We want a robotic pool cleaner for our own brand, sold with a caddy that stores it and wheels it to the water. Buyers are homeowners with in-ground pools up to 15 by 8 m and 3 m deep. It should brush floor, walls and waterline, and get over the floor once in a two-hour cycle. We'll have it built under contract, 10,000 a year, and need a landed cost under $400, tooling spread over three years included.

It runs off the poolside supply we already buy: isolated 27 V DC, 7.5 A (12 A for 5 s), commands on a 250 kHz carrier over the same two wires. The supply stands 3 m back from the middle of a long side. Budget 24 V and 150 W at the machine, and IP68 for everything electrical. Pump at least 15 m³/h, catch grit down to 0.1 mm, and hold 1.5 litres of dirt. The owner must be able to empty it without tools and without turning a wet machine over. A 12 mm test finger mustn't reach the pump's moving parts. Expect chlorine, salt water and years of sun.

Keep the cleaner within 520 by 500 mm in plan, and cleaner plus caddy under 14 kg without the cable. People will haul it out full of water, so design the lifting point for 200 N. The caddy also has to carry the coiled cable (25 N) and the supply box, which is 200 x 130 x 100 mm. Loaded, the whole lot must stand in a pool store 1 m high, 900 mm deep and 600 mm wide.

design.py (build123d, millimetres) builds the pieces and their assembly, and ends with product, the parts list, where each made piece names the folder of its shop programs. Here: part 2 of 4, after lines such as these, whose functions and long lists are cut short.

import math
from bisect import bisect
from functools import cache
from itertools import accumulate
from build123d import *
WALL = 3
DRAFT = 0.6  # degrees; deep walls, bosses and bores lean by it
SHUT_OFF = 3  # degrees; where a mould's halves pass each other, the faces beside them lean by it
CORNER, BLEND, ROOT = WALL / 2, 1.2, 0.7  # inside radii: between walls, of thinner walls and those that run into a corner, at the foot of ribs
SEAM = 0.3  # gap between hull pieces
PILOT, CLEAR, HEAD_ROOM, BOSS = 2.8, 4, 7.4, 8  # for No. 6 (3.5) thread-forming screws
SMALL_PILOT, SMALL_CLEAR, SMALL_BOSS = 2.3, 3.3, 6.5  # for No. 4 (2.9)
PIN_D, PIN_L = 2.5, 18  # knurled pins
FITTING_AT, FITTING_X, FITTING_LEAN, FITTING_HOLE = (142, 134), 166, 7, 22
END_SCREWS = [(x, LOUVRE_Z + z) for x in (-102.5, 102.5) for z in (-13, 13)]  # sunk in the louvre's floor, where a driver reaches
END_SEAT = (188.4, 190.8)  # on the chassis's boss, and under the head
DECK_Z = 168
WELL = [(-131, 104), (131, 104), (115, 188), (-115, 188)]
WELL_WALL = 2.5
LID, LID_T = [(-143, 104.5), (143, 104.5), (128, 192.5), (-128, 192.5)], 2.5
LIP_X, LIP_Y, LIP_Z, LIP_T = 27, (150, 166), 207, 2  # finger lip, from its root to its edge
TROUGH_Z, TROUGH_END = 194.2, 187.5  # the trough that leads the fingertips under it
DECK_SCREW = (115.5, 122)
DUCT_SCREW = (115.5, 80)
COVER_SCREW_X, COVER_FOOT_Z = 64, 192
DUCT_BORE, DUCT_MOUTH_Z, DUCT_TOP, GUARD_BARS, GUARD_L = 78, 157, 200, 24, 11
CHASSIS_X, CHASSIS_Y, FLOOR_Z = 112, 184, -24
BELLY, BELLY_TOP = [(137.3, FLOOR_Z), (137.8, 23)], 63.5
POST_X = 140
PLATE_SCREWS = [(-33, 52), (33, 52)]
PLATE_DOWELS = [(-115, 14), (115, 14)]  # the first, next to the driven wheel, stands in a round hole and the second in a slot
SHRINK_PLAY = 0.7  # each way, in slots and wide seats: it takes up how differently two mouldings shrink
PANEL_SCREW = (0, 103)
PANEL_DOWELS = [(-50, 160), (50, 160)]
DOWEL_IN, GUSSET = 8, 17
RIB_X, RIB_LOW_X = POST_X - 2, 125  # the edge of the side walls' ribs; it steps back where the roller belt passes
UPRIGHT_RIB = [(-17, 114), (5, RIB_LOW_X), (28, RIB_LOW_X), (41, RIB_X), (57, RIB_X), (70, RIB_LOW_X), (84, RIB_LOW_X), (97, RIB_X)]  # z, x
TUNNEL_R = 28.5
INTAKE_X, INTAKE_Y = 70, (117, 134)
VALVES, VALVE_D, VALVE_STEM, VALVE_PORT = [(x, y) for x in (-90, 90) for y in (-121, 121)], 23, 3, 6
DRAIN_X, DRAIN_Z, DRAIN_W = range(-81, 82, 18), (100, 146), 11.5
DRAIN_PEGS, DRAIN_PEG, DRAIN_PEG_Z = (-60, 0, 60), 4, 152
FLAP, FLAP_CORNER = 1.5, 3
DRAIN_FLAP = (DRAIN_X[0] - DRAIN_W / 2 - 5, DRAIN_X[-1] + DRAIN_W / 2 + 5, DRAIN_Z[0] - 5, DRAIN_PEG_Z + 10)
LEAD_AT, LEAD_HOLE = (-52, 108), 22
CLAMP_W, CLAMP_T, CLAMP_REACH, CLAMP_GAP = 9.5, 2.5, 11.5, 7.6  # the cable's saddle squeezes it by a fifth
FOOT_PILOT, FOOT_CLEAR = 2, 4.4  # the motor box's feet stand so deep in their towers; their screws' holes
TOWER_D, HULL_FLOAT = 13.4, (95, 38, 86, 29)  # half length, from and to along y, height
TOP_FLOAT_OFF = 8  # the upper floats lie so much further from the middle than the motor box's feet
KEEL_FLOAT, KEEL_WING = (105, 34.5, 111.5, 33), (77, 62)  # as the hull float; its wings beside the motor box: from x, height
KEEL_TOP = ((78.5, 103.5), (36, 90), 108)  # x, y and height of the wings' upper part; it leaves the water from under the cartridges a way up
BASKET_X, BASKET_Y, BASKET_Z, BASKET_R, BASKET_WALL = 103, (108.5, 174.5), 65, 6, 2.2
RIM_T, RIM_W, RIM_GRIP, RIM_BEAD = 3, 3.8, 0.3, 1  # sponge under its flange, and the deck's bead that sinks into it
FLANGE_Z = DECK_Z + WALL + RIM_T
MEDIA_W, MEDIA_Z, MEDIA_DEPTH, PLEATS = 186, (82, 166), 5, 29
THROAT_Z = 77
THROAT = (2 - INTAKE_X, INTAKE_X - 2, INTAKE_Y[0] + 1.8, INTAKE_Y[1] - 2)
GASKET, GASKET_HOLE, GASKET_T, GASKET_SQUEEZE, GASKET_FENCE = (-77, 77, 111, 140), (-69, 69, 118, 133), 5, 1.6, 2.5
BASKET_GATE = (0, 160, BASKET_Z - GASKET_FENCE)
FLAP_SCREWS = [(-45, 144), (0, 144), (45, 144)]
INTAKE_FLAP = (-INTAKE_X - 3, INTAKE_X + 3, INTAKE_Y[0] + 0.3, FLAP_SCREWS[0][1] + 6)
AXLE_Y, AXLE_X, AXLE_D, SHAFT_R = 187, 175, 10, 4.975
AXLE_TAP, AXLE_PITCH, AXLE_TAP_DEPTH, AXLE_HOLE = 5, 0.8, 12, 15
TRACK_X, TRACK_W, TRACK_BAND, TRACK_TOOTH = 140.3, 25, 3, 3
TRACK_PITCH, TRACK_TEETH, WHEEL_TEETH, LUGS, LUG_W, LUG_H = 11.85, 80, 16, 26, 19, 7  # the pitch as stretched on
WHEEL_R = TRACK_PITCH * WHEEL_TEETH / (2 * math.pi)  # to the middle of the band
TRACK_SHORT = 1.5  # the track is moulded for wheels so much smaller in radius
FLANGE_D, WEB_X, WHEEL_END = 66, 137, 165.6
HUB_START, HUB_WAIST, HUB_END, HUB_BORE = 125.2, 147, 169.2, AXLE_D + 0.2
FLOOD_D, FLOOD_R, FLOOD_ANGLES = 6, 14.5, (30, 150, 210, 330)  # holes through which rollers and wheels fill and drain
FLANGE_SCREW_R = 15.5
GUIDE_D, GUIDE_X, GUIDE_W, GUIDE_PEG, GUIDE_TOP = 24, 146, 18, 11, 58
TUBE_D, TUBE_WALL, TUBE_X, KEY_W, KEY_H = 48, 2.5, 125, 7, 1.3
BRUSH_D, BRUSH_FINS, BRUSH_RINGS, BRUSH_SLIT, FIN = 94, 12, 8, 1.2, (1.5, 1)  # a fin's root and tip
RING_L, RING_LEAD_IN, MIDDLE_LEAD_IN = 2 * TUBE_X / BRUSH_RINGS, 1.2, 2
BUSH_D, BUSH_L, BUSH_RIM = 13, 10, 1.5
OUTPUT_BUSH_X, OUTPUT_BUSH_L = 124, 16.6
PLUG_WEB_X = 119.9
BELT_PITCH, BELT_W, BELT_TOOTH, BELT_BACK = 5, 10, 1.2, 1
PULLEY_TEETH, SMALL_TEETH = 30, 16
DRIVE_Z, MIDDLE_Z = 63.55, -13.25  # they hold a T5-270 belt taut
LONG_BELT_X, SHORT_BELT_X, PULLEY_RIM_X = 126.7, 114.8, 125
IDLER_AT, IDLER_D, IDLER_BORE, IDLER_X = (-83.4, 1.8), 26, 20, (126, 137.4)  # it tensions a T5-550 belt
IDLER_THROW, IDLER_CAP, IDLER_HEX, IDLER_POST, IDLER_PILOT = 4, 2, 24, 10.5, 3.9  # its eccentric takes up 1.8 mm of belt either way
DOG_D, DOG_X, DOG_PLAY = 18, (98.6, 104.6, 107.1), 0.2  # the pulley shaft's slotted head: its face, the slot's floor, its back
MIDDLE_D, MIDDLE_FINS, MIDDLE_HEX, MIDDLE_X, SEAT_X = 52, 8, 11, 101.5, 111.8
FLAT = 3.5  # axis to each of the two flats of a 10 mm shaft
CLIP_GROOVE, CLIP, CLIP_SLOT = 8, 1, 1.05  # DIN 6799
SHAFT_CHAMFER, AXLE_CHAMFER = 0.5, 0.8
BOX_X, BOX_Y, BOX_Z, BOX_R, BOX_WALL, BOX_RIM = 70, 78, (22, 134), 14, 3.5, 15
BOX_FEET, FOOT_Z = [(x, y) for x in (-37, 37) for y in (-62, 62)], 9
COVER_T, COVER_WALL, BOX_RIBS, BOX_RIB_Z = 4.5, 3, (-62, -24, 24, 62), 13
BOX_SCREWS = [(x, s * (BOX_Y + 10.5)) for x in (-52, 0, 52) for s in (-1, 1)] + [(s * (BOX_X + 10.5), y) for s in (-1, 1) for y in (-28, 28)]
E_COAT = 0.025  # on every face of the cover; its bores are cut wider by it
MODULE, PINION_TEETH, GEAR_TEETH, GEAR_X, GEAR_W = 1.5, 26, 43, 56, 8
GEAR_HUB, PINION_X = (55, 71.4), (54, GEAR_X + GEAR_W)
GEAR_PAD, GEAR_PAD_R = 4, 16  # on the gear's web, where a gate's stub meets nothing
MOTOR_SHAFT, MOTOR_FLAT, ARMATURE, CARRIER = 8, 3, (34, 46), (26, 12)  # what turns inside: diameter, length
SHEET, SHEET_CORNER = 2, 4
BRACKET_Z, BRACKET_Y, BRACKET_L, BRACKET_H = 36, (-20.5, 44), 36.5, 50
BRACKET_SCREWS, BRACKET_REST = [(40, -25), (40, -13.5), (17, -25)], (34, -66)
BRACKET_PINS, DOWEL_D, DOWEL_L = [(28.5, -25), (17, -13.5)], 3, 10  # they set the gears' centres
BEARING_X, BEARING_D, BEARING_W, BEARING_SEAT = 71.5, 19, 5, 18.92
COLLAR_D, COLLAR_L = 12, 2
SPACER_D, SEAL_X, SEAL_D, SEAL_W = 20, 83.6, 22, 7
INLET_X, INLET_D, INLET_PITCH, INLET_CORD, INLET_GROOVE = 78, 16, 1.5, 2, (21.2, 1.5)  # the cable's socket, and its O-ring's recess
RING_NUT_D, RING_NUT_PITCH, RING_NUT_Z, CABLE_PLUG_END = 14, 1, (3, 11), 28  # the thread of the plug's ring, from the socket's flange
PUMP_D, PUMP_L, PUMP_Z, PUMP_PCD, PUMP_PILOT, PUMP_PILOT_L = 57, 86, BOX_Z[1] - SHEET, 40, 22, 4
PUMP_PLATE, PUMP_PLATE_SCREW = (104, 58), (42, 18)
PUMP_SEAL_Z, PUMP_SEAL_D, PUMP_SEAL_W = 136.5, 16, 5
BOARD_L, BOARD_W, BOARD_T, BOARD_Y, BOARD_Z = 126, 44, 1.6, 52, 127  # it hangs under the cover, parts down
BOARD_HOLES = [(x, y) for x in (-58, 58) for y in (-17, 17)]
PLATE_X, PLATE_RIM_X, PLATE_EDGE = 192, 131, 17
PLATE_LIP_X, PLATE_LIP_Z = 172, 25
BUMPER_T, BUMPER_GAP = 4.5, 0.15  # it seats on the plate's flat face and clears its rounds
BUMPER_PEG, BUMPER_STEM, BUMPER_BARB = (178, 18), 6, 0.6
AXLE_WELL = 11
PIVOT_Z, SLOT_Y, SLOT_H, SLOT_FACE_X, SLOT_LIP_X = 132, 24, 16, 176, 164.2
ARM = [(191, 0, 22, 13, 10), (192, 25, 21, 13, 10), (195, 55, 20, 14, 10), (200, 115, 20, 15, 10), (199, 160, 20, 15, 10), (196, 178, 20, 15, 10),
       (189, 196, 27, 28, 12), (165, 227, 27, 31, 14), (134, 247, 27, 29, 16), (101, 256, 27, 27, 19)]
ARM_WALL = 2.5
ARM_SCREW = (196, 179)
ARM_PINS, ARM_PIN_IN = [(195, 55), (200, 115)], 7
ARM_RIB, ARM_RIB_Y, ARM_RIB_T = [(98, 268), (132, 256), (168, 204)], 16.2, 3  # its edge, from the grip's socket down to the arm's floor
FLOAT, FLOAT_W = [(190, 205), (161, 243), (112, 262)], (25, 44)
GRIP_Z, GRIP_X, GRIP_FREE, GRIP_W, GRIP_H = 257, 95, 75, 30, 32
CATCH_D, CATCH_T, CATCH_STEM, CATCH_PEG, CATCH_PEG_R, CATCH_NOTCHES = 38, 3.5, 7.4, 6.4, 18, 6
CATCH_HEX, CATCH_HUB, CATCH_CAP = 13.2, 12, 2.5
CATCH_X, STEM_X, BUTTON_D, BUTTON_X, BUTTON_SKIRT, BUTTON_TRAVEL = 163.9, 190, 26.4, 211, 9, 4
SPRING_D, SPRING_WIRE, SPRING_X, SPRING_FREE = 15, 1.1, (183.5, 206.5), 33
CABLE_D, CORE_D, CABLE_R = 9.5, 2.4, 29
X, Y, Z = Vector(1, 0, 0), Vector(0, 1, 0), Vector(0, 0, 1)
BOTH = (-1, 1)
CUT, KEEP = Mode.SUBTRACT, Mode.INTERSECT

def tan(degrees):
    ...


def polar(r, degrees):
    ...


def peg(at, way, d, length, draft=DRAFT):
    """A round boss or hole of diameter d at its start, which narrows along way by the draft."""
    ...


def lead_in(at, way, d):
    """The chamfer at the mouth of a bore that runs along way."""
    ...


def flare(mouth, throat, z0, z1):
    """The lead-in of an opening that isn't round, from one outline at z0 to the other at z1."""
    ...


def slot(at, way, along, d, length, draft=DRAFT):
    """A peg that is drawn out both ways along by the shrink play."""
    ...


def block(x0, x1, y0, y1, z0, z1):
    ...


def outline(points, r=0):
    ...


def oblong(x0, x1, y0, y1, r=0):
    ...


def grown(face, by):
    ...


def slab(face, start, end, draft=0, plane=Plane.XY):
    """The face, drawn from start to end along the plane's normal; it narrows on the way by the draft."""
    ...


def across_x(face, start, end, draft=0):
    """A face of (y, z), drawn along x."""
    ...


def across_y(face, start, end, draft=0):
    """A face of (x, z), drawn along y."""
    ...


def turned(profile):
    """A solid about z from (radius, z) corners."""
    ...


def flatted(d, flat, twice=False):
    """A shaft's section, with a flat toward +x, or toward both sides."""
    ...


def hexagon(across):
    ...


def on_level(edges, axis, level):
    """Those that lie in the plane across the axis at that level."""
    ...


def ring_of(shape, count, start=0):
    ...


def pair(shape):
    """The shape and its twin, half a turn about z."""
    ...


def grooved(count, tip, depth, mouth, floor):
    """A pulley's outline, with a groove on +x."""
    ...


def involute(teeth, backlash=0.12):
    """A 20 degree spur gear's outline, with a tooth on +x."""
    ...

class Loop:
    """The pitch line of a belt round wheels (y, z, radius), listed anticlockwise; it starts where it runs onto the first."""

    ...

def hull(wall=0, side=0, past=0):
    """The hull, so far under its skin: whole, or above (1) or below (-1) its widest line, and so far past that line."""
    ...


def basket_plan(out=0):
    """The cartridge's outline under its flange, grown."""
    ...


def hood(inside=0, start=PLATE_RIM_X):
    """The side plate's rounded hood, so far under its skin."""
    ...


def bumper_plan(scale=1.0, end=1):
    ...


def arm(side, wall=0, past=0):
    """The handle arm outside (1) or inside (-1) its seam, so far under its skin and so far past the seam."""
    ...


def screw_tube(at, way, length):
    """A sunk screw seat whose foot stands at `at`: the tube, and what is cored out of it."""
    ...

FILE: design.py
def bumper(end):
    y, z = BUMPER_PEG
    rings = [bumper_plan(f, end).outer_wire().moved(Plane.YZ.offset(x).location)
             for x, f in ((PLATE_LIP_X, 1.05), (PLATE_X, 1), (PLATE_X + BUMPER_T + 0.5, 0.9))]
    with BuildPart() as pad:
        add(Solid.make_loft(rings, ruled=True))
        add(hood(-BUMPER_T), mode=KEEP)
        add(hood(-BUMPER_GAP) & block(100, PLATE_X, -300, 300, -100, 100), mode=CUT)
        # a hollow stem that plugs the axle screw's well, and a barbed one that snaps through the side plate
        add(peg((PLATE_X + 1, end * AXLE_Y, 0), -X, AXLE_WELL + 0.7, 8))
        chamfer(pad.faces(Select.LAST).filter_by(GeomType.PLANE).sort_by(Axis.X)[0].edges(), 1)
        add([peg((PLATE_X + 1, end * y, z), -X, BUMPER_STEM, WALL + 1, 0), peg((PLATE_X - WALL, end * y, z), -X, BUMPER_STEM + 2 * BUMPER_BARB, 3, 20)])
        add(peg((PLATE_X - 7, end * AXLE_Y, 0), X, 6, 7), mode=CUT)
    return pad.part


def make_left_bumper():
    return bumper(1)


def make_right_bumper():
    return bumper(-1)


# ---------------------------------------------------------------- handle
def grip_section(out=0):
    return oblong(-GRIP_W / 2 - out, GRIP_W / 2 + out, GRIP_Z - GRIP_H / 2 - out, GRIP_Z + GRIP_H / 2 + out, 9 + out)


def arm_collar(inside, start, end):
    _, z, half, out, inn = ARM[-1]
    face = oblong(inside - half + 1, half - 1 - inside, z - inn + 0.8 + inside, z + out - 0.5 - inside, 15 - inside)
    solid = across_x(face, start, end, 2)
    return solid.fillet(5 - inside, solid.faces().sort_by(Axis.X)[0].edges())


def arm_rib_side():
    """A rib of the arm, seen along y; it starts in the collar's end wall."""
    top, foot = ARM_RIB[0][1], ARM_RIB[-1][1]
    return outline([(GRIP_FREE + 1, top), *ARM_RIB, (GRIP_FREE + 1, foot)])


def make_arm():
    end = ARM[-1][0]
    tube, cored = screw_tube((ARM_SCREW[0], 0, ARM_SCREW[1]), -X, 25)
    ribs = [across_x(oblong(y - ARM_RIB_T / 2, y + ARM_RIB_T / 2, 200, 300), GRIP_FREE, ARM_RIB[-1][0], DRAFT)
            & across_y(arm_rib_side(), -GRIP_W, GRIP_W) for y in (-ARM_RIB_Y, ARM_RIB_Y)]
    with BuildPart() as collar:
        add(arm_collar(0, end, GRIP_FREE) - arm_collar(ARM_WALL, end, GRIP_FREE + ARM_WALL))
        add([rib & arm_collar(ARM_WALL / 2, end, GRIP_FREE + 1.5) for rib in ribs])
        fillet(collar.edges(Select.NEW), 1)
    with BuildPart() as inner:
        add(arm(-1))
        add(arm(-1, ARM_WALL, 1), mode=CUT)
        # two ribs carry the lift from the socket's side walls into the open channel
        add([rib & (arm(-1, ARM_WALL / 2, 1) + arm(1, ARM_WALL, 1)) for rib in ribs])
        fillet(inner.edges(Select.NEW), ROOT)
        add(Compound([tube, *(peg((x, 0, z), -X, SMALL_BOSS, 25, -DRAFT) for x, z in ARM_PINS)]) & arm(-1, ARM_WALL / 2, 4))
        add([*cored, *(peg((x, 0, z), -X, PIN_D - 0.1, ARM_PIN_IN, 0) for x, z in ARM_PINS)], mode=CUT)
        # collar and socket for the grip
        add(collar.part)
        add(across_x(grip_section(2.6), GRIP_FREE + 1, GRIP_X + WALL, DRAFT))
        add([across_x(grip_section(0.4), GRIP_FREE - 1, GRIP_X, DRAFT), peg((GRIP_X, 0, GRIP_Z), X, CLEAR, WALL, 0)], mode=CUT)
        # pivot: pad, spigot, the hexagon that the catch slides on, and the way of its stem
        add([peg((SPRING_X[0], 0, 0), -X, 26, SPRING_X[0] - SLOT_FACE_X - SEAM, 2), peg((STEM_X - BUTTON_TRAVEL, 0, 0), -X, SPRING_D - 2.6, 4),
             peg((SLOT_FACE_X + 1, 0, 0), -X, SLOT_H - 0.3, SLOT_FACE_X + 1 - CATCH_X)])
        fillet(inner.edges(Select.NEW).filter_by_position(Axis.X, SLOT_FACE_X + 2, SPRING_X[0] - 0.5), BLEND)
        groove = (peg((SLOT_FACE_X, 0, 0), X, 22, 4.7, 2) - peg((SLOT_FACE_X + 5, 0, 0), -X, SLOT_H - 0.1, 6, 2)).solid()
        add(groove.fillet(BLEND, groove.faces().sort_by(Axis.X)[-1].edges()), mode=CUT)
        tip = CATCH_X - CATCH_HUB + 0.5
        add(across_x(hexagon(CATCH_HEX), CATCH_X, tip, DRAFT))
        add(peg((tip, 0, 0), X, CATCH_STEM + 0.5, STEM_X - tip), mode=CUT)
    return inner.part


def make_arm_cover():
    screw = (ARM_SCREW[0], 0, ARM_SCREW[1])
    with BuildPart() as cover:
        add(arm(1))
        add(arm(1, ARM_WALL, 1), mode=CUT)
        add(Compound([peg(screw, X, BOSS, 40, -DRAFT), *(peg((x, 0, z), X, SMALL_BOSS, 40, -DRAFT) for x, z in ARM_PINS)]) & arm(1, ARM_WALL / 2, 4))
        add([peg(screw, X, PILOT, 12), *(peg((x, 0, z), X, PIN_D - 0.1, PIN_L - ARM_PIN_IN + 0.5, 0) for x, z in ARM_PINS)], mode=CUT)
        add(peg((ARM[0][0] + 5, 0, 0), X, BUTTON_D + 0.8, 20, -DRAFT), mode=CUT)
    return cover.part


def grip_profile():
    with BuildSketch() as profile:
        RectangleRounded(GRIP_W, GRIP_H, 9)
        RectangleRounded(GRIP_W - 5, GRIP_H - 5, 6.5, mode=CUT)
        Rectangle(2, GRIP_H - 4)  # web and screw port
        Circle(3.6)
        Circle(PILOT / 2, mode=CUT)
    return profile.face()


def make_grip():
    with BuildPart() as grip:
        extrude(grip_profile(), GRIP_X, both=True)
    return grip.part


def make_float():
    depth, width = FLOAT_W
    with BuildPart() as foam:
        with BuildSketch(Plane.XZ):
            SlotArc(Edge.make_three_point_arc(*FLOAT), depth)
        extrude(amount=width / 2, both=True, taper=8)
        # rebates for the arm's ribs
        add([across_y(grown(arm_rib_side(), 0.5), s * (ARM_RIB_Y - ARM_RIB_T / 2 - SEAM), s * width, -SHUT_OFF) for s in BOTH], mode=CUT)
    return foam.part


def make_button():
    r, top = BUTTON_D / 2, BUTTON_X - STEM_X
    seat = SPRING_X[1] - STEM_X
    with BuildPart() as button:
        with BuildSketch(Plane.XZ):
            with BuildLine():
                ThreePointArc((0, top), (6.5, top - 0.7), (r - 1.5, top - 2.6))
                Polyline((r - 1.5, top - 2.6), (r - 0.2, top - 4.2), (r, BUTTON_SKIRT), (r - 2.2, BUTTON_SKIRT), (r - 2.4, seat), (4.6, seat),
                         (4.4, 0), (PILOT / 2, 0), (PILOT / 2 - 0.2, seat + 1), (0, seat + 1), (0, top))
            make_face()
        revolve(axis=Axis.Z)
        fillet(on_level(button.edges(), Z, seat), 1)
    return button.part


def make_catch():
    end, reach = CATCH_HUB + CATCH_CAP, STEM_X - CATCH_X
    with BuildPart() as catch:
        add([peg((0, 0, 0), -Z, CATCH_D, CATCH_T, 1), peg((0, 0, 0), -Z, CATCH_HEX + 7.4, end, 1)])
        add([*ring_of(peg((0, CATCH_PEG_R, 0), -Z, CATCH_PEG + 0.6, CATCH_T, -1), CATCH_NOTCHES),
             slab(hexagon(CATCH_HEX + 0.4), 0, -CATCH_HUB, DRAFT)], mode=CUT)
        add(peg((0, 0, -CATCH_HUB), Z, CATCH_STEM, CATCH_HUB + reach))
        add(peg((0, 0, -end), Z, CLEAR + 0.6, end + reach), mode=CUT)
    return catch.part


def make_catch_spring():
    with BuildPart() as spring:
        Cylinder(SPRING_D / 2, SPRING_X[1] - SPRING_X[0], align=(Align.CENTER, Align.CENTER, Align.MIN))
        Hole(SPRING_D / 2 - SPRING_WIRE)
    return spring.part


# ---------------------------------------------------------------- running gear; z of a turning piece is the cleaner's x
def pulley_r(teeth):
    return teeth * BELT_PITCH / math.tau


def track_line(r):
    return Loop((AXLE_Y, 0, r), (0, GUIDE_TOP, GUIDE_D / 2 + TRACK_TOOTH + TRACK_BAND / 2), (-AXLE_Y, 0, r))


TRACK = track_line(WHEEL_R - TRACK_SHORT)
LONG_BELT = Loop((-AXLE_Y, 0, pulley_r(PULLEY_TEETH)), (*IDLER_AT, IDLER_D / 2 + BELT_TOOTH + 0.4), (0, DRIVE_Z, pulley_r(PULLEY_TEETH)))
SHORT_BELT = Loop((0, DRIVE_Z, pulley_r(PULLEY_TEETH)), (0, MIDDLE_Z, pulley_r(SMALL_TEETH)))
IDLER_PIVOT = (IDLER_AT[0] - IDLER_THROW, IDLER_AT[1])
LUG_FIRST = TRACK.marks[5] + AXLE_Y  # a lug stands in the middle of the lower run
# the drive's slot stands upright, as when the motor unit is let in; each wheel is turned so that its grooves take the teeth
LONG_FIRST, SHORT_FIRST = LONG_BELT.tooth_at(2, 0, 360 / PULLEY_TEETH), SHORT_BELT.tooth_at(0, 0, 360 / PULLEY_TEETH)
ROLLER_TURN, MIDDLE_TURN = LONG_BELT.tooth_on(0, LONG_FIRST, BELT_PITCH), SHORT_BELT.tooth_on(1, SHORT_FIRST, BELT_PITCH)
TRACK_FIRST = TRACK.tooth_at(2, ROLLER_TURN, 360 / WHEEL_TEETH)
FREE_TURN = TRACK.tooth_on(0, TRACK_FIRST, TRACK.length / TRACK_TEETH)
PINION_TURN = 180 * GEAR_TEETH / PINION_TEETH + 180 / PINION_TEETH


def make_track():
    """90 Shore A, drawn as moulded: 939 long for a way of 948. Stretched on, it pulls with 13 N, more than its grip on the floor; it drives no roller."""
    lugs = []
    for k in range(LUGS):
        s = LUG_FIRST + TRACK.length * k / LUGS
        reach = LUG_W / 2 * (1 if math.isclose(math.dist(TRACK.at(s - 3, 5), TRACK.at(s + 3, 5)), 6, abs_tol=0.05) else 0.93)
        a, b, c = TRACK.at(s - reach, 0.6), TRACK.at(s, TRACK_BAND / 2 + LUG_H), TRACK.at(s + reach, 0.6)
        foot = TRACK.at(s)
        lugs.append(Face(Wire([Edge.make_three_point_arc(a, b, c), Edge.make_line(c, foot), Edge.make_line(foot, a)])))
    with BuildPart() as track:
        with BuildSketch():
            add([TRACK.face(TRACK_BAND / 2), *lugs])
            add(TRACK.teeth(TRACK_FIRST, TRACK_TEETH, -TRACK_BAND / 2, TRACK_TOOTH, 5.4, 3.4), mode=CUT)
        extrude(amount=TRACK_W)
    return track.part


def belt(loop, first):
    with BuildPart() as band:
        with BuildSketch():
            add(loop.face(BELT_BACK - 0.4))
            add(loop.teeth(first, round(loop.length / BELT_PITCH), -0.38, BELT_TOOTH, 2.5, 1.7), mode=CUT)
        extrude(amount=BELT_W)
    return band.part


def belt_teeth(teeth):
    return grooved(teeth, pulley_r(teeth) - 0.42, BELT_TOOTH + 0.3, 2.9, 2)


def key_ways(start, end):
    """Grooves in a spigot for the roller tube's two keys."""
    bore = TUBE_D / 2 - TUBE_WALL
    return pair(slab(oblong(bore - KEY_H - 0.1, bore + 2, -KEY_W / 2 - 0.15, KEY_W / 2 + 0.15), start, end, -DRAFT))


def flood_holes(start, end):
    return [peg((*polar(FLOOD_R, angle), start), Z, FLOOD_D, end - start, 0) for angle in FLOOD_ANGLES]


def track_wheel(bore, waist, draft):
    """What the two kinds of track wheel share: web and inner flange, toothed rim, bosses for the outer flange, and a hub with a bush in its outer end.

    From its inner end to the waist, the hub has the given bore."""
    top, tip = WEB_X + WALL, WHEEL_R - TRACK_BAND / 2
    with BuildPart() as wheel:
        add(peg((0, 0, WEB_X), Z, FLANGE_D, WALL, 1))
        add(slab(grooved(WHEEL_TEETH, tip, TRACK_TOOTH + 0.3, 6.4, 4.2), top, WHEEL_END, DRAFT))
        add(peg((0, 0, top), Z, 2 * (tip - TRACK_TOOTH - 2.4), WHEEL_END - top, -1), mode=CUT)
        add([peg((0, 0, top), Z, BUSH_D + 5, HUB_END - top, 1), peg((0, 0, WEB_X), -Z, bore + 5.1, WEB_X - HUB_START, 1),
             *pair(peg((0, FLANGE_SCREW_R, top), Z, SMALL_BOSS + 1.3, WHEEL_END - top, 1))])
        add([peg((0, 0, HUB_END), -Z, BUSH_D - 0.1, HUB_END - waist), peg((0, 0, HUB_START), Z, bore, waist - HUB_START, draft),
             *pair(peg((0, FLANGE_SCREW_R, WHEEL_END), -Z, SMALL_PILOT + 0.1, 9)),
             *pair(peg((0, FLANGE_SCREW_R, WEB_X), Z, 4.2, WHEEL_END - 11 - WEB_X)), *flood_holes(WEB_X, top)], mode=CUT)
    return wheel.part


def make_drive_wheel():
    r, inside, end = TUBE_D / 2 - TUBE_WALL - 0.1, TUBE_D / 2 - TUBE_WALL - 3.1, TUBE_X - 17.8
    with BuildPart() as wheel:
        # belt pulley, and the spigot that drives the roller tube
        add([slab(belt_teeth(PULLEY_TEETH), WEB_X, TUBE_X + 0.2, DRAFT),
             turned([(0, TUBE_X + 0.2), (r, TUBE_X + 0.2), (r - 0.2, end + 0.8), (r - 1, end), (0, end)])])
        add([peg((0, 0, WEB_X), -Z, 2 * inside, 31, -0.8), *key_ways(TUBE_X + 0.2, end - 0.2)], mode=CUT)
        # under the belt, where the open tube would not keep a bush in, the acetal hub itself runs on the axle
        add(track_wheel(HUB_BORE, WEB_X, -DRAFT))
        add(lead_in((0, 0, HUB_START), Z, HUB_BORE), mode=CUT)
    return wheel.part


def make_free_wheel():
    with BuildPart() as wheel:
        add(track_wheel(BUSH_D - 0.1, HUB_WAIST, DRAFT))
        add(turned([(FLANGE_D / 2, WEB_X), (FLANGE_D / 2 - 0.3, TUBE_X + 5), (FLANGE_D / 2 - 1.5, TUBE_X + 3), (FLANGE_D / 2 - 2.7, TUBE_X + 3),
                    (FLANGE_D / 2 - 3, WEB_X)]))
    return wheel.part


def make_wheel_flange():
    with BuildPart() as flange:
        add(turned([(BUSH_D / 2 + 2.2, 0), (FLANGE_D / 2 - 3, 0), (FLANGE_D / 2, 0.6), (FLANGE_D / 2 - 0.1, 2.2), (FLANGE_D / 2 - 1, WALL),
                    (BUSH_D / 2 + 2.2, WALL)]))
        with PolarLocations(FLANGE_SCREW_R, 2, 90):
            Hole(SMALL_CLEAR / 2)
        add(flood_holes(0, WALL), mode=CUT)
    return flange.part


def make_roller_plug():
    r, web = TUBE_D / 2 - TUBE_WALL - 0.1, PLUG_WEB_X
    with BuildPart() as plug:
        add(turned([(BUSH_D / 2 - 0.05, web), (r - 3, web), (r - 2.9, TUBE_X + 2.2), (TUBE_D / 2 + 1, TUBE_X + 2.2), (TUBE_D / 2 + 1, TUBE_X + 0.2),
                    (r, TUBE_X + 0.2), (r - 0.2, web - 11.2), (r - 1, web - 12), (r - 2.6, web - 12),
                    (r - 2.8, web - WALL), (BUSH_D / 2 + 2.8, web - WALL), (BUSH_D / 2 + 2.6, web - BUSH_L),
                    (BUSH_D / 2 - 0.05 - BUSH_L * tan(DRAFT), web - BUSH_L)]))
        add([*key_ways(TUBE_X + 0.2, web - 13), *flood_holes(web - WALL, web)], mode=CUT)
    return plug.part

def flanged_bush(length, taper):
    """Acetal, which doesn't swell in water; it is pressed into a tapered seat."""
    with BuildPart() as bush:
        add(turned([(AXLE_D / 2 + 0.1 + taper, -length), (BUSH_D / 2 - 0.5, -length),
            (BUSH_D / 2 - (length - 0.8) * tan(DRAFT), 0.8 - length), (BUSH_D / 2, 0), (BUSH_D / 2 + 2, 0), (BUSH_D / 2 + 2, BUSH_RIM),
            (AXLE_D / 2 + 0.6, BUSH_RIM), (AXLE_D / 2 + 0.1, BUSH_RIM - 0.5)]))
    return bush.part


def make_bush():
    return flanged_bush(BUSH_L, 0.12)


def make_output_bush():
    """Its bore is reamed straight, so that the pulley can't cock."""
    return flanged_bush(OUTPUT_BUSH_L, 0)


def tube_profile():
    r = TUBE_D / 2
    with BuildSketch() as profile:
        Circle(r)
        Circle(r - TUBE_WALL, mode=CUT)
        with PolarLocations(r - TUBE_WALL, 2):  # keys inside, grooves for the sleeves outside
            Rectangle(2 * KEY_H, KEY_W)
        with PolarLocations(r, 2):
            Rectangle(2 * KEY_H, KEY_W - 3, mode=CUT)
    return profile.face()


def make_roller_tube():
    with BuildPart() as tube:
        extrude(tube_profile(), TUBE_X, both=True)
    return tube.part


def finned(hub, tip, fins, length):
    """A brush of 40 Shore A. All fins on the floor push back with about 2 N, so that the tracks carry the rest."""
    root, edge = (t / 2 for t in FIN)
    with BuildPart() as brush:
        with BuildSketch():
            Circle(hub)
            add(ring_of(outline([(hub - 1, -root), (tip, -edge), (tip, edge), (hub - 1, root)]), fins, 180 / fins))
        extrude(amount=length)
    return brush.part


def make_brush_sleeve():
    """One row of flaps. The hub is longer than the fins, so that the rings leave slits between them."""
    hub, bore, length = TUBE_D / 2 + 2.5, TUBE_D - 1.2, RING_L - 0.1  # it is stretched onto the tube
    with BuildPart() as sleeve:
        add(finned(hub, BRUSH_D / 2, BRUSH_FINS, RING_L - BRUSH_SLIT))
        add(peg((0, 0, 0), Z, 2 * hub, length, 0))
        add([peg((0, 0, 0), Z, bore, length, 0), peg((0, 0, 0), Z, bore + 2, RING_LEAD_IN, 45)], mode=CUT)
        add(pair(block(TUBE_D / 2 - KEY_H + 0.1, TUBE_D / 2 + 1, 1.6 - KEY_W / 2, KEY_W / 2 - 1.6, RING_LEAD_IN, length)))
    return sleeve.part


def make_middle_brush():
    with BuildPart() as brush:
        add(finned(MIDDLE_HEX / 2 + 4.5, MIDDLE_D / 2, MIDDLE_FINS, MIDDLE_X - 0.6))
        with BuildSketch():
            RegularPolygon(MIDDLE_HEX / 2 - 0.15, 6, major_radius=False)
        extrude(amount=MIDDLE_X, mode=CUT)
        add([peg((0, 0, z), way, MIDDLE_HEX + 3.5, MIDDLE_LEAD_IN, 45) for z, way in ((0, Z), (MIDDLE_X - 0.6, -Z))], mode=CUT)
    return brush.part


def make_guide_wheel():
    r, bore, w = GUIDE_D / 2, GUIDE_PEG / 2 + 0.4, GUIDE_W
    with BuildPart() as wheel:
        add(turned([(bore, 0), (bore + 2, 0), (bore + 2.1, w / 2 - 1.2), (r - 2.1, w / 2 - 1.2), (r - 2, 0), (r - 0.1, 0), (r, w / 2), (r - 0.1, w),
                    (r - 2, w), (r - 2.1, w / 2 + 1.2), (bore + 2.1, w / 2 + 1.2), (bore + 2, w), (bore, w), (bore - 0.1, w / 2)]))
    return wheel.part


def make_tension_roller():
    r, bore, w = IDLER_D / 2, IDLER_BORE / 2, IDLER_X[1] - IDLER_X[0] - 0.4
    with BuildPart() as roller:
        add(turned([(bore + 0.15, 0), (r - 0.1, 0), (r, w / 2), (r - 0.1, w), (bore + 0.15, w), (bore + 0.05, w / 2)]))
    return roller.part


def make_belt_eccentric():
    """The tension roller runs on it. A spanner turns it about its screw, which then clamps it on its post."""
    (start, end), screw = IDLER_X, (-IDLER_THROW, 0)
    with BuildPart() as eccentric:
        add([peg((0, 0, end), -Z, IDLER_BORE - 0.1, end - start), slab(hexagon(IDLER_HEX), end, end + IDLER_CAP)])
        add(peg((0, 0, start), Z, IDLER_BORE - 4.6, end - start, 1) - peg((*screw, start), Z, IDLER_POST - 0.5, end - start, -1), mode=CUT)
        add(peg((*screw, end + IDLER_CAP), -Z, IDLER_PILOT + 1.2, end + IDLER_CAP - start, -DRAFT), mode=CUT)
    return eccentric.part


def make_axle():
    with BuildPart() as axle:
        Cylinder(SHAFT_R, 2 * AXLE_X)
        chamfer(axle.edges().filter_by(GeomType.CIRCLE), AXLE_CHAMFER)
        add([peg((0, 0, s * AXLE_X), -s * Z, AXLE_TAP, AXLE_TAP_DEPTH, 0) for s in BOTH]
            + [peg((0, 0, s * AXLE_X), -s * Z, AXLE_TAP - AXLE_PITCH, AXLE_HOLE, 0) for s in BOTH], mode=CUT)
    return axle.part


OUTPUT_ENDS, OUTPUT_CLIP = (GEAR_HUB[0] - 3, DOG_X[1] - 0.4), GEAR_HUB[0] - 0.1 - CLIP
OUTPUT_FLATS = ((OUTPUT_ENDS[0], BEARING_X), (DOG_X[0] - 0.6, OUTPUT_ENDS[1]))  # for the gear, and the tongue that drives the pulley shaft
PULLEY_CLIP = LONG_BELT_X + BELT_W + 0.7
PULLEY_FLAT = (OUTPUT_BUSH_X + BUSH_RIM + 0.3, POST_X + 0.5)
COLLAR_X = BEARING_X + 2 * BEARING_W
MIDDLE_CLIPS = (-SEAT_X - BUSH_RIM - 0.3 - CLIP_SLOT, SHORT_BELT_X + BELT_W + 0.4)
MIDDLE_ENDS = (-SEAT_X - BUSH_RIM - 3.7, MIDDLE_CLIPS[1] + 3.1)
MIDDLE_FLAT = (SEAT_X + BUSH_RIM + 0.3, MIDDLE_ENDS[1])


def clip_groove(z):
    return turned([(CLIP_GROOVE / 2, z), (AXLE_D, z), (AXLE_D, z + CLIP_SLOT), (CLIP_GROOVE / 2, z + CLIP_SLOT)])


def make_output_shaft():
    with BuildPart() as shaft:
        add(peg((0, 0, OUTPUT_ENDS[0]), Z, AXLE_D, OUTPUT_ENDS[1] - OUTPUT_ENDS[0], 0))
        chamfer(shaft.edges().filter_by(GeomType.CIRCLE), SHAFT_CHAMFER)
        add(peg((0, 0, COLLAR_X), Z, COLLAR_D, COLLAR_L, 0))
        add([clip_groove(OUTPUT_CLIP), *(flat for span in OUTPUT_FLATS for flat in pair(block(FLAT, 9, -9, 9, *span)))], mode=CUT)
    return shaft.part


def make_pulley_shaft():
    """It bears the belts' pull in the chassis. The motor unit's tongue drops into its slot, whose play takes up their misalignment."""
    face, floor, back = DOG_X
    with BuildPart() as shaft:
        add([peg((0, 0, face), Z, DOG_D, back - face, 0), peg((0, 0, back), Z, AXLE_D, PULLEY_FLAT[1] - back, 0)])
        chamfer(shaft.edges().group_by(Axis.Z)[-1], SHAFT_CHAMFER)
        add([block(-FLAT - DOG_PLAY, FLAT + DOG_PLAY, -DOG_D, DOG_D, face, floor), clip_groove(PULLEY_CLIP),
             *pair(block(FLAT, 9, -9, 9, *PULLEY_FLAT))], mode=CUT)
    return shaft.part


def make_middle_shaft():
    with BuildPart() as shaft:
        add(peg((0, 0, MIDDLE_ENDS[0]), Z, 2 * SHAFT_R, MIDDLE_ENDS[1] - MIDDLE_ENDS[0], 0))
        chamfer(shaft.edges().filter_by(GeomType.CIRCLE), SHAFT_CHAMFER)
        with BuildSketch():
            RegularPolygon(MIDDLE_HEX / 2, 6, major_radius=False)
        extrude(amount=MIDDLE_X, both=True)
        add([*map(clip_groove, MIDDLE_CLIPS), *pair(block(FLAT, 9, -9, 9, *MIDDLE_FLAT))], mode=CUT)
    return shaft.part


def keyed_bore(start, end, d=AXLE_D, flat=FLAT, twice=True):
    """It widens toward the end at which the shaft comes in, and has a lead-in there."""
    mouth = flare(flatted(d + 1.7, flat + 0.85, twice), flatted(d, flat, twice), end, end - math.copysign(0.85, end - start))
    return slab(flatted(d + 0.06, flat + 0.03, twice), start, end, -DRAFT) + mouth


def make_drive_pulley():
    """A cup that reaches back over the chassis's bearing boss."""
    start, web, end, rim = SHORT_BELT_X - 0.4, PULLEY_FLAT[0], PULLEY_CLIP - 0.1, PULLEY_RIM_X
    r = pulley_r(PULLEY_TEETH)
    with BuildPart() as pulley:
        add([slab(belt_teeth(PULLEY_TEETH), rim, start, DRAFT), peg((0, 0, rim), Z, 2 * r + 4.6, 1.5, 0),
             slab(belt_teeth(PULLEY_TEETH), rim + 1.5, end, DRAFT)])
        add([peg((0, 0, start), Z, 2 * (r - 4.2), web - start, 1), turned([(8, end), (r - 4.2, end), (r - 4.4, web + 2.8), (8.2, web + 2.8)])], mode=CUT)
        fillet(on_level(pulley.edges(), Z, web) + on_level(pulley.edges(), Z, web + 2.8), BLEND)
        add(keyed_bore(end, web), mode=CUT)
    return pulley.part


def make_middle_pulley():
    start, end = MIDDLE_FLAT[0], MIDDLE_CLIPS[1] - 0.1
    with BuildPart() as pulley:
        add([peg((0, 0, start), Z, 2 * pulley_r(SMALL_TEETH) + 4.6, 1.1, 0), slab(belt_teeth(SMALL_TEETH), start + 1.1, end, DRAFT)])
        add(turned([(7.3, end), (9, end), (8.85, start + 3), (7.45, start + 3)]), mode=CUT)
        add(keyed_bore(end, start), mode=CUT)
    return pulley.part


def make_gear():
    rim = MODULE * GEAR_TEETH / 2 - 1.25 * MODULE - 3
    with BuildPart() as gear:
        add(slab(involute(GEAR_TEETH), GEAR_X, GEAR_X + GEAR_W))
        add([peg((0, 0, GEAR_X + WALL + 2), Z, 2 * rim, GEAR_W, -1), peg((0, 0, GEAR_X + 2), -Z, 2 * rim, 3, -1)], mode=CUT)
        add([peg((0, 0, GEAR_X + WALL), way, AXLE_D + 6, length) for way, length in ((-Z, GEAR_X + WALL - GEAR_HUB[0]),
            (Z, GEAR_HUB[1] - GEAR_X - WALL))])
        add(peg((GEAR_PAD_R, 0, GEAR_HUB[0]), Z, GEAR_PAD, GEAR_X + WALL - GEAR_HUB[0], -SHUT_OFF))
        add(keyed_bore(*GEAR_HUB), mode=CUT)
    return gear.part


def pinion_bore():
    return flatted(MOTOR_SHAFT + 0.1, MOTOR_FLAT + 0.05)


def make_pinion():
    with BuildPart() as pinion:
        add(slab(involute(PINION_TEETH), *PINION_X))
        add(slab(pinion_bore(), *PINION_X), mode=CUT)
    return pinion.part


# ---------------------------------------------------------------- chassis, water way and motor unit
def chassis_x(z):
    """Half the chassis's width outside, at height z."""
    return CHASSIS_X - (DECK_Z - z) * tan(DRAFT)


def chassis_y(z):
    """Half its length."""
    return CHASSIS_Y - (DECK_Z - z) * tan(DRAFT)


def chassis_body(inside=0):
    side = BELLY + [(chassis_y(z), z) for z in (BELLY_TOP, DECK_Z + 10)]
    face = grown(outline(side + [(-y, z) for y, z in side[::-1]]), -inside)
    front = [(chassis_x(z) - inside, z) for z in (FLOOR_Z - 1, DECK_Z + inside)]
    return (across_x(face, -150, 150) & across_y(outline(front + [(-x, z) for x, z in front[::-1]]), -200, 200)).solid()


def tunnel(out=0):
    r = TUNNEL_R + out
    ends = [(s * (r + 2), FLOOR_Z - 5) for s in BOTH]
    shoulder = [(s * polar(r, 6)[0], MIDDLE_Z + polar(r, 6)[1]) for s in BOTH]
    face = Face(Wire([Edge.make_three_point_arc(shoulder[0], (0, MIDDLE_Z + r), shoulder[1]), Edge.make_line(shoulder[1], ends[1]),
                      Edge.make_line(ends[1], ends[0]), Edge.make_line(ends[0], shoulder[0])]))
    half = chassis_x(FLOOR_Z) - WALL + 0.1 + out * 0.7
    return across_x(face, -120, 120) & slab(oblong(-half, half, -60, 60), FLOOR_Z, 40, DRAFT)


def gusset(y, z, angle):
    """A rib from the side wall to the end of the post at y, z."""
    rings = [oblong(0, reach, -half, half).outer_wire().moved(Plane.YZ.offset(x).location * Pos(y, z) * Rot(0, 0, angle))
             for x, reach, half in ((chassis_x(z) - 1, GUSSET, 1.2), (RIB_X, BOSS / 2 + 0.6, 0.8))]
    return Solid.make_loft(rings, ruled=True)


def wall_rib(y, z, angle, side):
    """A rib on the side wall, which runs out from y, z at that angle; side: its corners, as distance and x."""
    start, top = chassis_x(z) - 1, max(x for _, x in side)
    rib = across_y(outline([(side[0][0], start), *side, (side[-1][0], start)]), -2, 2) & slab(oblong(-200, 200, -1.2, 1.2), start, top, 1)
    return rib.moved(Plane.YZ.location * Pos(y, z) * Rot(0, 0, angle))


# between its plug and the grommet the cable runs round two corners, and is clamped on the straight
LEAD_CORNERS = (Vector(INLET_X + CABLE_PLUG_END - 4 + CABLE_R, *LEAD_AT), Vector(FITTING_X, -FITTING_AT[0], FITTING_AT[1])
                - Vector(*polar(6 + CABLE_R, -FITTING_LEAN)))
LEAD_WAY = Vector(0, *tuple(LEAD_CORNERS[1] - LEAD_CORNERS[0])[1:]).normalized()
CLAMP = Plane(LEAD_CORNERS[0] + LEAD_WAY * (CABLE_R + 1), x_dir=X, z_dir=LEAD_WAY)
CLAMP_SEATS = [CLAMP.from_local_coords((-CABLE_D / 2, s * CLAMP_REACH, CLAMP_W / 2)) for s in BOTH]


def make_chassis():
    wall_x = chassis_x(FLOOR_Z) - 2
    tops = [(s * x, t * y) for x, y in (DECK_SCREW, DUCT_SCREW) for s in BOTH for t in BOTH]
    with BuildPart() as chassis:
        tub, room = (body.fillet(r, body.edges() - body.faces().sort_by(Axis.Z)[-1].edges())
                     for body, r in ((chassis_body(), WALL + CORNER), (chassis_body(WALL), CORNER)))
        add(tub - room)
        # tunnel of the middle brush, intake chimneys, towers for the motor box
        add(tunnel(WALL) & tub)
        fillet(chassis.edges(Select.NEW), BLEND)
        add(pair(slab(oblong(-INTAKE_X - 3.5, INTAKE_X + 3.5, INTAKE_Y[0] - 3.5, INTAKE_Y[1] + 3.2, 4), FLOOR_Z + 1,
                      BASKET_Z - GASKET_T + GASKET_SQUEEZE, DRAFT) & tub))
        fillet(chassis.edges(Select.NEW), BLEND)
        add([peg((x, y, FLOOR_Z + 1), Z, TOWER_D, FOOT_Z + FOOT_PILOT - FLOOR_Z - 1) for x, y in BOX_FEET])
        fillet(chassis.edges(Select.NEW), CORNER)
        # a round seat locates the box, a slot across from it keeps it from turning, and the other two feet have room all round
        free, *wide, fixed = (Vector(*at, FOOT_Z) for at in BOX_FEET)
        seats = [(fixed, BOSS - 0.1), *((at, BOSS - 0.1 + 2 * SHRINK_PLAY) for at in wide)]
        add([c for at, d in seats for c in (peg(at, Z, d, FOOT_PILOT, -1), lead_in(at + Z * FOOT_PILOT, -Z, d + 0.3))], mode=CUT)
        add([slot(free, Z, fixed - free, BOSS - 0.1, FOOT_PILOT, -1), slot(free + Z * FOOT_PILOT, -Z, fixed - free, BOSS + 1.2, 0.7, 45)], mode=CUT)
        way = tunnel().solid()
        add([way.fillet(CORNER, way.edges().filter_by(GeomType.LINE, reverse=True).filter_by(lambda edge: edge.center().Z > MIDDLE_Z + 5)),
             *pair(slab(oblong(-INTAKE_X - 0.9, INTAKE_X + 0.9, INTAKE_Y[0] - 0.9, INTAKE_Y[1] + 0.7, 2), BASKET_Z, FLOOR_Z - 1, DRAFT))], mode=CUT)
        add([c for x, y in BOX_FEET for c in (peg((x, y, FOOT_Z - WALL), -Z, HEAD_ROOM + FOOT_CLEAR - CLEAR, 40, -DRAFT),
                                              peg((x, y, FOOT_Z), -Z, FOOT_CLEAR, WALL, 0))], mode=CUT)
        # ports of the drain valves
        ports = [peg((0, 0, FLOOR_Z), Z, VALVE_STEM, WALL, 0), *ring_of(peg((VALVE_PORT, 0, FLOOR_Z), Z, VALVE_PORT, WALL, 0), 4, 45)]
        add([port.moved(Pos(at)) for at in VALVES for port in ports], mode=CUT)
        # side walls: two upright ribs and one under the rim against the pump's suction, and a web against the roller belt's pull
        dowel_y, rim_z = PANEL_DOWELS[1]
        rim = [(dowel_y + BOSS / 2, RIB_X), (DUCT_SCREW[1] - 2, DUCT_SCREW[0] + 2)]
        span = Vector(PLATE_SCREWS[0]) - Vector(PLATE_DOWELS[0])
        frame = [*(wall_rib(y, z, 90, [(h - z, x) for h, x in (*UPRIGHT_RIB, (rim_z, RIB_X))]) for y, z in PLATE_SCREWS),
                 wall_rib(0, rim_z, 0, [(-y, x) for y, x in rim[::-1]] + rim),
                 wall_rib(*PLATE_DOWELS[0], span.get_angle(X), [(0, RIB_X), (span.length, RIB_X)])]
        add([rib for one in frame for rib in pair(one)])
        fillet(chassis.edges(Select.NEW).filter_by(lambda edge: all(abs(abs(v.X) - chassis_x(v.Z)) < 0.01 for v in edge.vertices())), ROOT)
        # posts and dowels with their gussets, bush seats, lugs for the decks and the duct
        posts = [(at, POST_X) for at in (*PLATE_SCREWS, PANEL_SCREW)] + [(at, POST_X + DOWEL_IN) for at in PLATE_DOWELS + PANEL_DOWELS]
        add([p for (y, z), end in posts for p in pair(peg((end, y, z), -X, BOSS - 0.1, end - chassis_x(z) + 1, -DRAFT))])
        ribs = [(PLATE_SCREWS[1], (0,)), (PLATE_DOWELS[0], (90, 180)), *((at, (0, 90, 180)) for at in (PLATE_DOWELS[1], PANEL_SCREW)),
                *((at, (270,)) for at in PANEL_DOWELS)]
        add([rib for at, angles in ribs for angle in angles for rib in pair(gusset(*at, angle))])
        add(pair(peg((wall_x, 0, MIDDLE_Z), X, BUSH_D + 6, SEAT_X - wall_x)))
        # bearing bosses of the pulley shafts and posts of the tension rollers, ribbed against the belts' pull
        add(pair(peg((OUTPUT_BUSH_X, 0, DRIVE_Z), -X, BUSH_D + 6, OUTPUT_BUSH_X - chassis_x(DRIVE_Z) + 1, -DRAFT)))
        low = SHORT_BELT_X - 1
        add([rib for angle, reach in ((35, 45), (90, 37), (145, 45), (199, 33), (270, 45), (341, 33))
             for rib in pair(wall_rib(0, DRIVE_Z, angle, [(8, OUTPUT_BUSH_X - 1), (18, low), (reach, low)]))])
        add(pair(peg((IDLER_X[0], *IDLER_PIVOT), -X, IDLER_POST, IDLER_X[0] - wall_x, -DRAFT)))
        add([rib for angle in (30, 120, 210, 300) for rib in pair(wall_rib(*IDLER_PIVOT, angle, [(3, IDLER_X[0] - 0.1), (16, IDLER_X[0] - 0.1), (20, low)]))])
        add(pair(peg((IDLER_X[0], *IDLER_PIVOT), -X, IDLER_PILOT + 0.1, IDLER_X[0] - chassis_x(IDLER_PIVOT[1]))), mode=CUT)
        # posts of the cable's saddle, and two anvil ribs between them
        reach = CLAMP_SEATS[0].X - CHASSIS_X + 2
        add([peg(at, -X, BOSS + 1, reach, -DRAFT) for at in CLAMP_SEATS])
        add([across_x(oblong(-CLAMP_REACH, CLAMP_REACH, z - 0.9, z + 0.9), -CABLE_D / 2, -CABLE_D / 2 - reach, -DRAFT).moved(CLAMP.location)
             for z in (CLAMP_W / 2 - 2.4, CLAMP_W / 2 + 2.4)])
        ear = across_x(oblong(-3.3, 3.3, DECK_Z - 11, DECK_Z + 1), CHASSIS_X - 1, DECK_SCREW[0] + 3.5, 1.5) & block(0, 200, -9, 9, 0, DECK_Z)
        add([p for y in (DECK_SCREW[1], DUCT_SCREW[1]) for s in BOTH for p in pair(ear.moved(Pos(0, s * y)))])
        add([p for (y, z), end in posts for p in pair(peg((end, y, z), -X, PILOT + 0.1 if end == POST_X else 4.4, end - chassis_x(z)))], mode=CUT)
        add([*(peg(at, -X, PILOT, 12) for at in CLAMP_SEATS), *(peg((x, y, DECK_Z), -Z, PILOT, 9) for x, y in tops)], mode=CUT)
        add([*pair(peg((SEAT_X, 0, MIDDLE_Z), -X, BUSH_D - 0.1, 8)), *pair(peg((OUTPUT_BUSH_X, 0, DRIVE_Z), -X, BUSH_D - 0.1, OUTPUT_BUSH_L + 1)),
             peg((CHASSIS_X, *LEAD_AT), -X, LEAD_HOLE, 6)], mode=CUT)
        # end walls: drain windows, pegs for their flaps, bosses for the end shells
        add([p for x in DRAIN_X for p in pair(across_y(oblong(x - DRAIN_W / 2, x + DRAIN_W / 2, *DRAIN_Z, 3), CHASSIS_Y + 0.5, CHASSIS_Y - 5, 1))],
            mode=CUT)
        add([p for x in DRAIN_PEGS for p in pair(peg((x, CHASSIS_Y - 1, DRAIN_PEG_Z), Y, DRAIN_PEG, 6))])
        add([p for x, z in END_SCREWS for p in pair(peg((x, END_SEAT[0], z), -Y, BOSS - 0.2, END_SEAT[0] - CHASSIS_Y + 2, -DRAFT))])
        add([p for x, z in END_SCREWS for p in pair(peg((x, END_SEAT[0], z), -Y, PILOT + 0.1, 9))], mode=CUT)
    return chassis.part


def make_drain_flap():
    with BuildPart() as flap:
        extrude(oblong(*DRAIN_FLAP, FLAP_CORNER), FLAP)
        with Locations([(x, DRAIN_PEG_Z) for x in DRAIN_PEGS]):
            Hole(DRAIN_PEG / 2)
    return flap.part


def float_holes(high):
    """They grip the towers, and their lead-ins clear the radii at the towers' feet."""
    return [c for x, y in BOX_FEET if y > 0
            for c in (peg((x, y, 0), Z, TOWER_D - 0.6, high), peg((x, y, 0), Z, TOWER_D + 2 * CORNER, 2 * CORNER, 45))]


def make_hull_float():
    """It grips two towers on the duct."""
    half, y0, y1, high = HULL_FLOAT
    with BuildPart() as foam:
        add(slab(oblong(-half, half, y0, y1, 6), 0, high, 1))
        add(float_holes(high), mode=CUT)
    return foam.part


def make_keel_float():
    """It grips two towers under the motor box. With all floats the flooded cleaner weighs 2 N under water, and rights itself with about 0.6 N m."""
    (half, y0, y1, high), (wing_x, wing_h), (top_x, top_y, top) = KEEL_FLOAT, KEEL_WING, KEEL_TOP
    with BuildPart() as foam:
        add(slab(oblong(-half, half, y0, y1, 6), 0, wing_h, 1))
        add(across_y(outline([(-wing_x, high), (wing_x, high), (wing_x + 1, wing_h), (-wing_x - 1, wing_h)]), y0 - 1, y1 + 1), mode=CUT)
        add([slab(oblong(s * top_x[0], s * top_x[1], *top_y, 4), wing_h - 1, top, 1) for s in BOTH])
        add(float_holes(high), mode=CUT)
    return foam.part


def make_outlet_duct():
    r, top, edge_y = DUCT_BORE / 2, DECK_Z + WALL, WELL[0][1] - WELL_WALL + 0.15  # it lies close between the decks
    with BuildPart() as duct:
        add(slab(oblong(-DUCT_SCREW[0] - 6, DUCT_SCREW[0] + 6, -edge_y, edge_y, 4), DECK_Z, top))
        add(peg((0, 0, DECK_Z), Z, DUCT_BORE + 2, WALL, 0), mode=CUT)
        # bell mouth and the barrel round the impeller
        add(turned([(r, DECK_Z + 1), (r + 0.4, DUCT_TOP - 0.2), (r + 2.7, DUCT_TOP - 0.2), (r + 3.1, DECK_Z + 1), (r + 2.9, DUCT_MOUTH_Z),
                    (r + 1.8, DUCT_MOUTH_Z), (r + 0.3, DUCT_MOUTH_Z + 4)]))
        fillet(duct.edges(Select.NEW).filter_by(lambda edge: edge.radius > r + 2), CORNER)
        # bars that keep fingers out of the mouth
        add(ring_of(slab(oblong(r + 0.8, r + 2.8, -1.3, 1.3), DUCT_MOUTH_Z + 3.5, DUCT_MOUTH_Z - GUARD_L, DRAFT), GUARD_BARS))
        add(pair(peg((COVER_SCREW_X, 0, top), Z, BOSS, COVER_FOOT_Z - top)))
        fillet(on_level(duct.edges(Select.LAST), Z, top), CORNER)
        add(pair(peg((COVER_SCREW_X, 0, COVER_FOOT_Z), -Z, PILOT, COVER_FOOT_Z - top)), mode=CUT)
        # ribs against the suction, and towers for the float
        edge = HULL_FLOAT[2] + TOP_FLOAT_OFF + 1.8
        add([rib for x0, y in ((-105, edge), (r - 8, 26), (r - 8, -26))
             for rib in pair(slab(oblong(x0, 105, y - 1.1, y + 1.1), top, top + 16, DRAFT))])
        fillet(on_level(duct.edges(Select.LAST), Z, top).filter_by(Axis.X), ROOT)
        towers = [(x, y + math.copysign(TOP_FLOAT_OFF, y), top) for x, y in BOX_FEET]
        add([peg(at, Z, TOWER_D - 0.1, 20) - peg(at, Z, TOWER_D - 4.6, 20, -DRAFT) for at in towers])
        fillet(on_level(duct.edges(Select.LAST), Z, top), CORNER)
        add([peg((s * DUCT_SCREW[0], t * DUCT_SCREW[1], DECK_Z), Z, CLEAR, WALL, 0) for s in BOTH for t in BOTH], mode=CUT)
    return duct.part


def make_cartridge():
    """Drawn where it hangs, at the +y end."""
    (y0, y1), top, w = BASKET_Y, FLANGE_Z, BASKET_WALL
    with BuildPart() as basket:
        add([slab(basket_plan(), top, BASKET_Z, DRAFT), slab(basket_plan(RIM_W), top, top + 2.5)])
        add(slab(oblong(w - BASKET_X, BASKET_X - w, y0 + w, y1 - w, 4), top + 2.5, BASKET_Z + w, DRAFT), mode=CUT)
        # grips, by which the shut lid keeps it down; throat, and bosses for the flap
        add([slab(oblong(-40, 40, y0 - 0.8, y0 + 1.8, 1), top + 2.5, top + 40, DRAFT) & hull(0.1 - SEAM, 1),
             slab(oblong(1 - LIP_X, LIP_X - 1, y1 - 1.8, y1 + 0.8, 1), top + 2.5, TROUGH_Z - LID_T - 0.1, DRAFT)])
        add(slab(grown(oblong(*THROAT, 2), 2.5), BASKET_Z + 1, THROAT_Z, 1))
        add([peg((x, y, BASKET_Z + 1), Z, SMALL_BOSS + 0.5, THROAT_Z - BASKET_Z - 1) for x, y in FLAP_SCREWS])
        # the gasket's groove, a little narrower than it, and a foot
        groove = [grown(oblong(*GASKET, FLAP_CORNER), 1) - grown(oblong(*GASKET, FLAP_CORNER), -0.4), grown(oblong(*GASKET_HOLE, FLAP_CORNER), 0.4)]
        add([*(slab(wall, BASKET_Z, BASKET_Z - GASKET_FENCE) for wall in groove), peg(BASKET_GATE, Z, 6, GASKET_FENCE, 0)])
        add([slab(oblong(*THROAT, 2), THROAT_Z, BASKET_Z - GASKET_FENCE - 1, 1),
             *(peg((x, y, THROAT_Z), -Z, SMALL_PILOT, 9.5) for x, y in FLAP_SCREWS)], mode=CUT)
        # windows behind the filter panels
        panes = [oblong(x - 28, x + 28, MEDIA_Z[0] + 4, MEDIA_Z[1] - 4, 3) for x in (-60, 0, 60)]
        add([across_y(p, y, y + s * 5, 1) for p in panes for y, s in ((y0 - 0.5, 1), (y1 + 0.5, -1))], mode=CUT)
    return basket.part


def make_throat_gasket():
    """Soft closed-cell sponge, stuffed into the cartridge's groove; the chimney's rim sinks a third into it."""
    with BuildPart() as gasket:
        extrude(oblong(*GASKET, FLAP_CORNER) - oblong(*GASKET_HOLE, FLAP_CORNER), GASKET_T)
    return gasket.part


def make_rim_gasket():
    """Soft closed-cell sponge, stretched round the cartridge under its flange. Both gaskets together push on the lid with about 20 N."""
    with BuildPart() as gasket:
        extrude(basket_plan(RIM_W) - basket_plan(-RIM_GRIP), RIM_T)
    return gasket.part


def make_cable_clip():
    """A saddle whose tooth kinks the cable down between the chassis's two anvil ribs. The cable runs along z."""
    seat, r, half = -CABLE_D / 2, CABLE_D / 2 + 0.4, CLAMP_REACH + 4.5
    with BuildPart() as clip:
        add([across_x(oblong(-half, half, 0, CLAMP_W, 3), seat, seat + CLAMP_T),
             across_x(oblong(-r - CLAMP_T, r + CLAMP_T, 0.1, CLAMP_W - 0.1), seat, seat + CABLE_D + CLAMP_T - 0.5, SHUT_OFF)])
        add(across_x(oblong(-r, r, -1, CLAMP_W + 1), seat, seat + CABLE_D - 0.5, 1), mode=CUT)
        add(across_x(oblong(-r, r, CLAMP_W / 2 - 0.8, CLAMP_W / 2 + 0.8), seat + CLAMP_GAP, seat + CABLE_D))
        add([peg((seat, s * CLAMP_REACH, CLAMP_W / 2), X, CLEAR, CLAMP_T, 0) for s in BOTH], mode=CUT)
    return clip.part


def make_intake_flap():
    with BuildPart() as flap:
        extrude(oblong(*INTAKE_FLAP, FLAP_CORNER), FLAP)
        with Locations(FLAP_SCREWS):
            Hole(SMALL_CLEAR / 2)
    return flap.part


def box_plan(out=0):
    """The motor box's opening, grown."""
    return oblong(-BOX_X - out, BOX_X + out, -BOX_Y - out, BOX_Y + out, BOX_R + out)

def make_motor_box():
    bottom, top = BOX_Z
    floor, wall_x, mouth = bottom + BOX_WALL, BOX_X + 1, SEAL_X + 2 * SEAL_W
    with BuildPart() as box:
        tub, room = (body.fillet(r, body.faces().sort_by(Axis.Z)[0].edges())
                     for body, r in ((slab(box_plan(BOX_WALL), top, bottom, DRAFT), 1.5 * BOX_WALL), (slab(box_plan(), top, floor, DRAFT), BOX_WALL / 2)))
        add([tub, slab(box_plan(BOX_RIM), top, top - 3.9, 1),
             Solid.make_loft([box_plan(out).outer_wire().moved(Pos(0, 0, top - z)) for out, z in ((BOX_RIM - 0.2, 3.9), (2, 4.3))], ruled=True)])
        fillet(box.edges(Select.NEW).filter_by_position(Axis.Z, top - 5, top - 4), BOX_WALL / 2)
        add([peg((x, y, top - 3), -Z, BOSS, 10) for x, y in BOX_SCREWS])
        # webs that take the O-ring's load from each screw's boss to the wall
        web = across_y(outline([(0, -3), (0, -12.5), (-3, -12.5), (-9, -24), (-9, -3)]), -2, 2) & slab(oblong(-10, 1, -1.3, 1.3), 0, -25, DRAFT)
        add([web.moved(Pos(x, y, top) * Rot(0, 0, math.copysign(90, y) if abs(y) > BOX_Y else 180 * (x < 0))) for x, y in BOX_SCREWS])
        # feet, and ribs under the floor against the water's pressure and the pinions' thrust
        add([peg((x, y, bottom + 1), -Z, BOSS, bottom + 1 - FOOT_Z) for x, y in BOX_FEET]
            + [slab(oblong(4 - BOX_X, BOX_X - 4, y - 1.3, y + 1.3), bottom + 1, BOX_RIB_Z, 1) for y in BOX_RIBS])
        fillet(on_level(box.edges(Select.NEW), Z, bottom), ROOT)
        add([*pair(peg((wall_x, 0, DRIVE_Z), X, SEAL_D + 6, mouth - wall_x)), peg((wall_x, *LEAD_AT), X, INLET_D + 8.5, INLET_X - wall_x)])
        fillet(box.edges(Select.NEW).filter_by(lambda edge: edge.center().Z < LEAD_AT[1] - INLET_D), CORNER)
        add(room, mode=CUT)
        # bosses of both drive brackets, for their screws and dowels
        add([p for x, y in (*BRACKET_SCREWS, *BRACKET_PINS, BRACKET_REST) for p in pair(peg((x, y, floor - 1), Z, BOSS - 0.5, BRACKET_Z - floor + 1))])
        fillet(box.edges(Select.NEW), ROOT)
        add([peg((x, y, top), -Z, PILOT, 11) for x, y in BOX_SCREWS] + [peg((x, y, FOOT_Z), Z, PILOT, 12) for x, y in BOX_FEET], mode=CUT)
        add([p for x, y in (*BRACKET_SCREWS, BRACKET_REST) for p in pair(peg((x, y, BRACKET_Z), -Z, PILOT, BRACKET_Z - floor + 0.5))]
            + [p for x, y in BRACKET_PINS for d, depth in ((DOWEL_D - 0.1, DOWEL_L - SHEET - 1), (DOWEL_D - 0.8, BRACKET_Z - floor + 0.5))
               for p in pair(peg((x, y, BRACKET_Z), -Z, d, depth, 0))], mode=CUT)
        # stepped bores of the output shafts: lip, bearings, seals
        add([p for x, d in ((BOX_X - 3, BEARING_D - 2), (BEARING_X, BEARING_SEAT), (COLLAR_X, SPACER_D + 0.2))
             for p in pair(peg((x, 0, DRIVE_Z), X, d, 20, 0))], mode=CUT)
        add(pair(peg((mouth, 0, DRIVE_Z), -X, SEAL_D, 2 * SEAL_W, 0)), mode=CUT)
        add([p for x, d in ((COLLAR_X, BEARING_SEAT), (mouth, SEAL_D)) for p in pair(lead_in((x, 0, DRIVE_Z), -X, d))], mode=CUT)
        # thread of the cable's socket, and the recess of its O-ring
        add([peg((BOX_X - 3, *LEAD_AT), X, INLET_D, 20, 0), peg((INLET_X, *LEAD_AT), -X, *INLET_GROOVE, 0)], mode=CUT)
    return box.part


PLATE_CORNERS = [(s * PUMP_PLATE_SCREW[0], t * PUMP_PLATE_SCREW[1]) for s in BOTH for t in BOTH]
BOARD_BOSSES = [(x, BOARD_Y + y) for x, y in BOARD_HOLES]
PUMP_SEAL_TOP = PUMP_SEAL_Z + 2 * PUMP_SEAL_W
HUB_TOP = PUMP_SEAL_TOP + 2
PILOT_BORE, SEAL_BORE = PUMP_PILOT + 0.04 + 2 * E_COAT, PUMP_SEAL_D + 2 * E_COAT
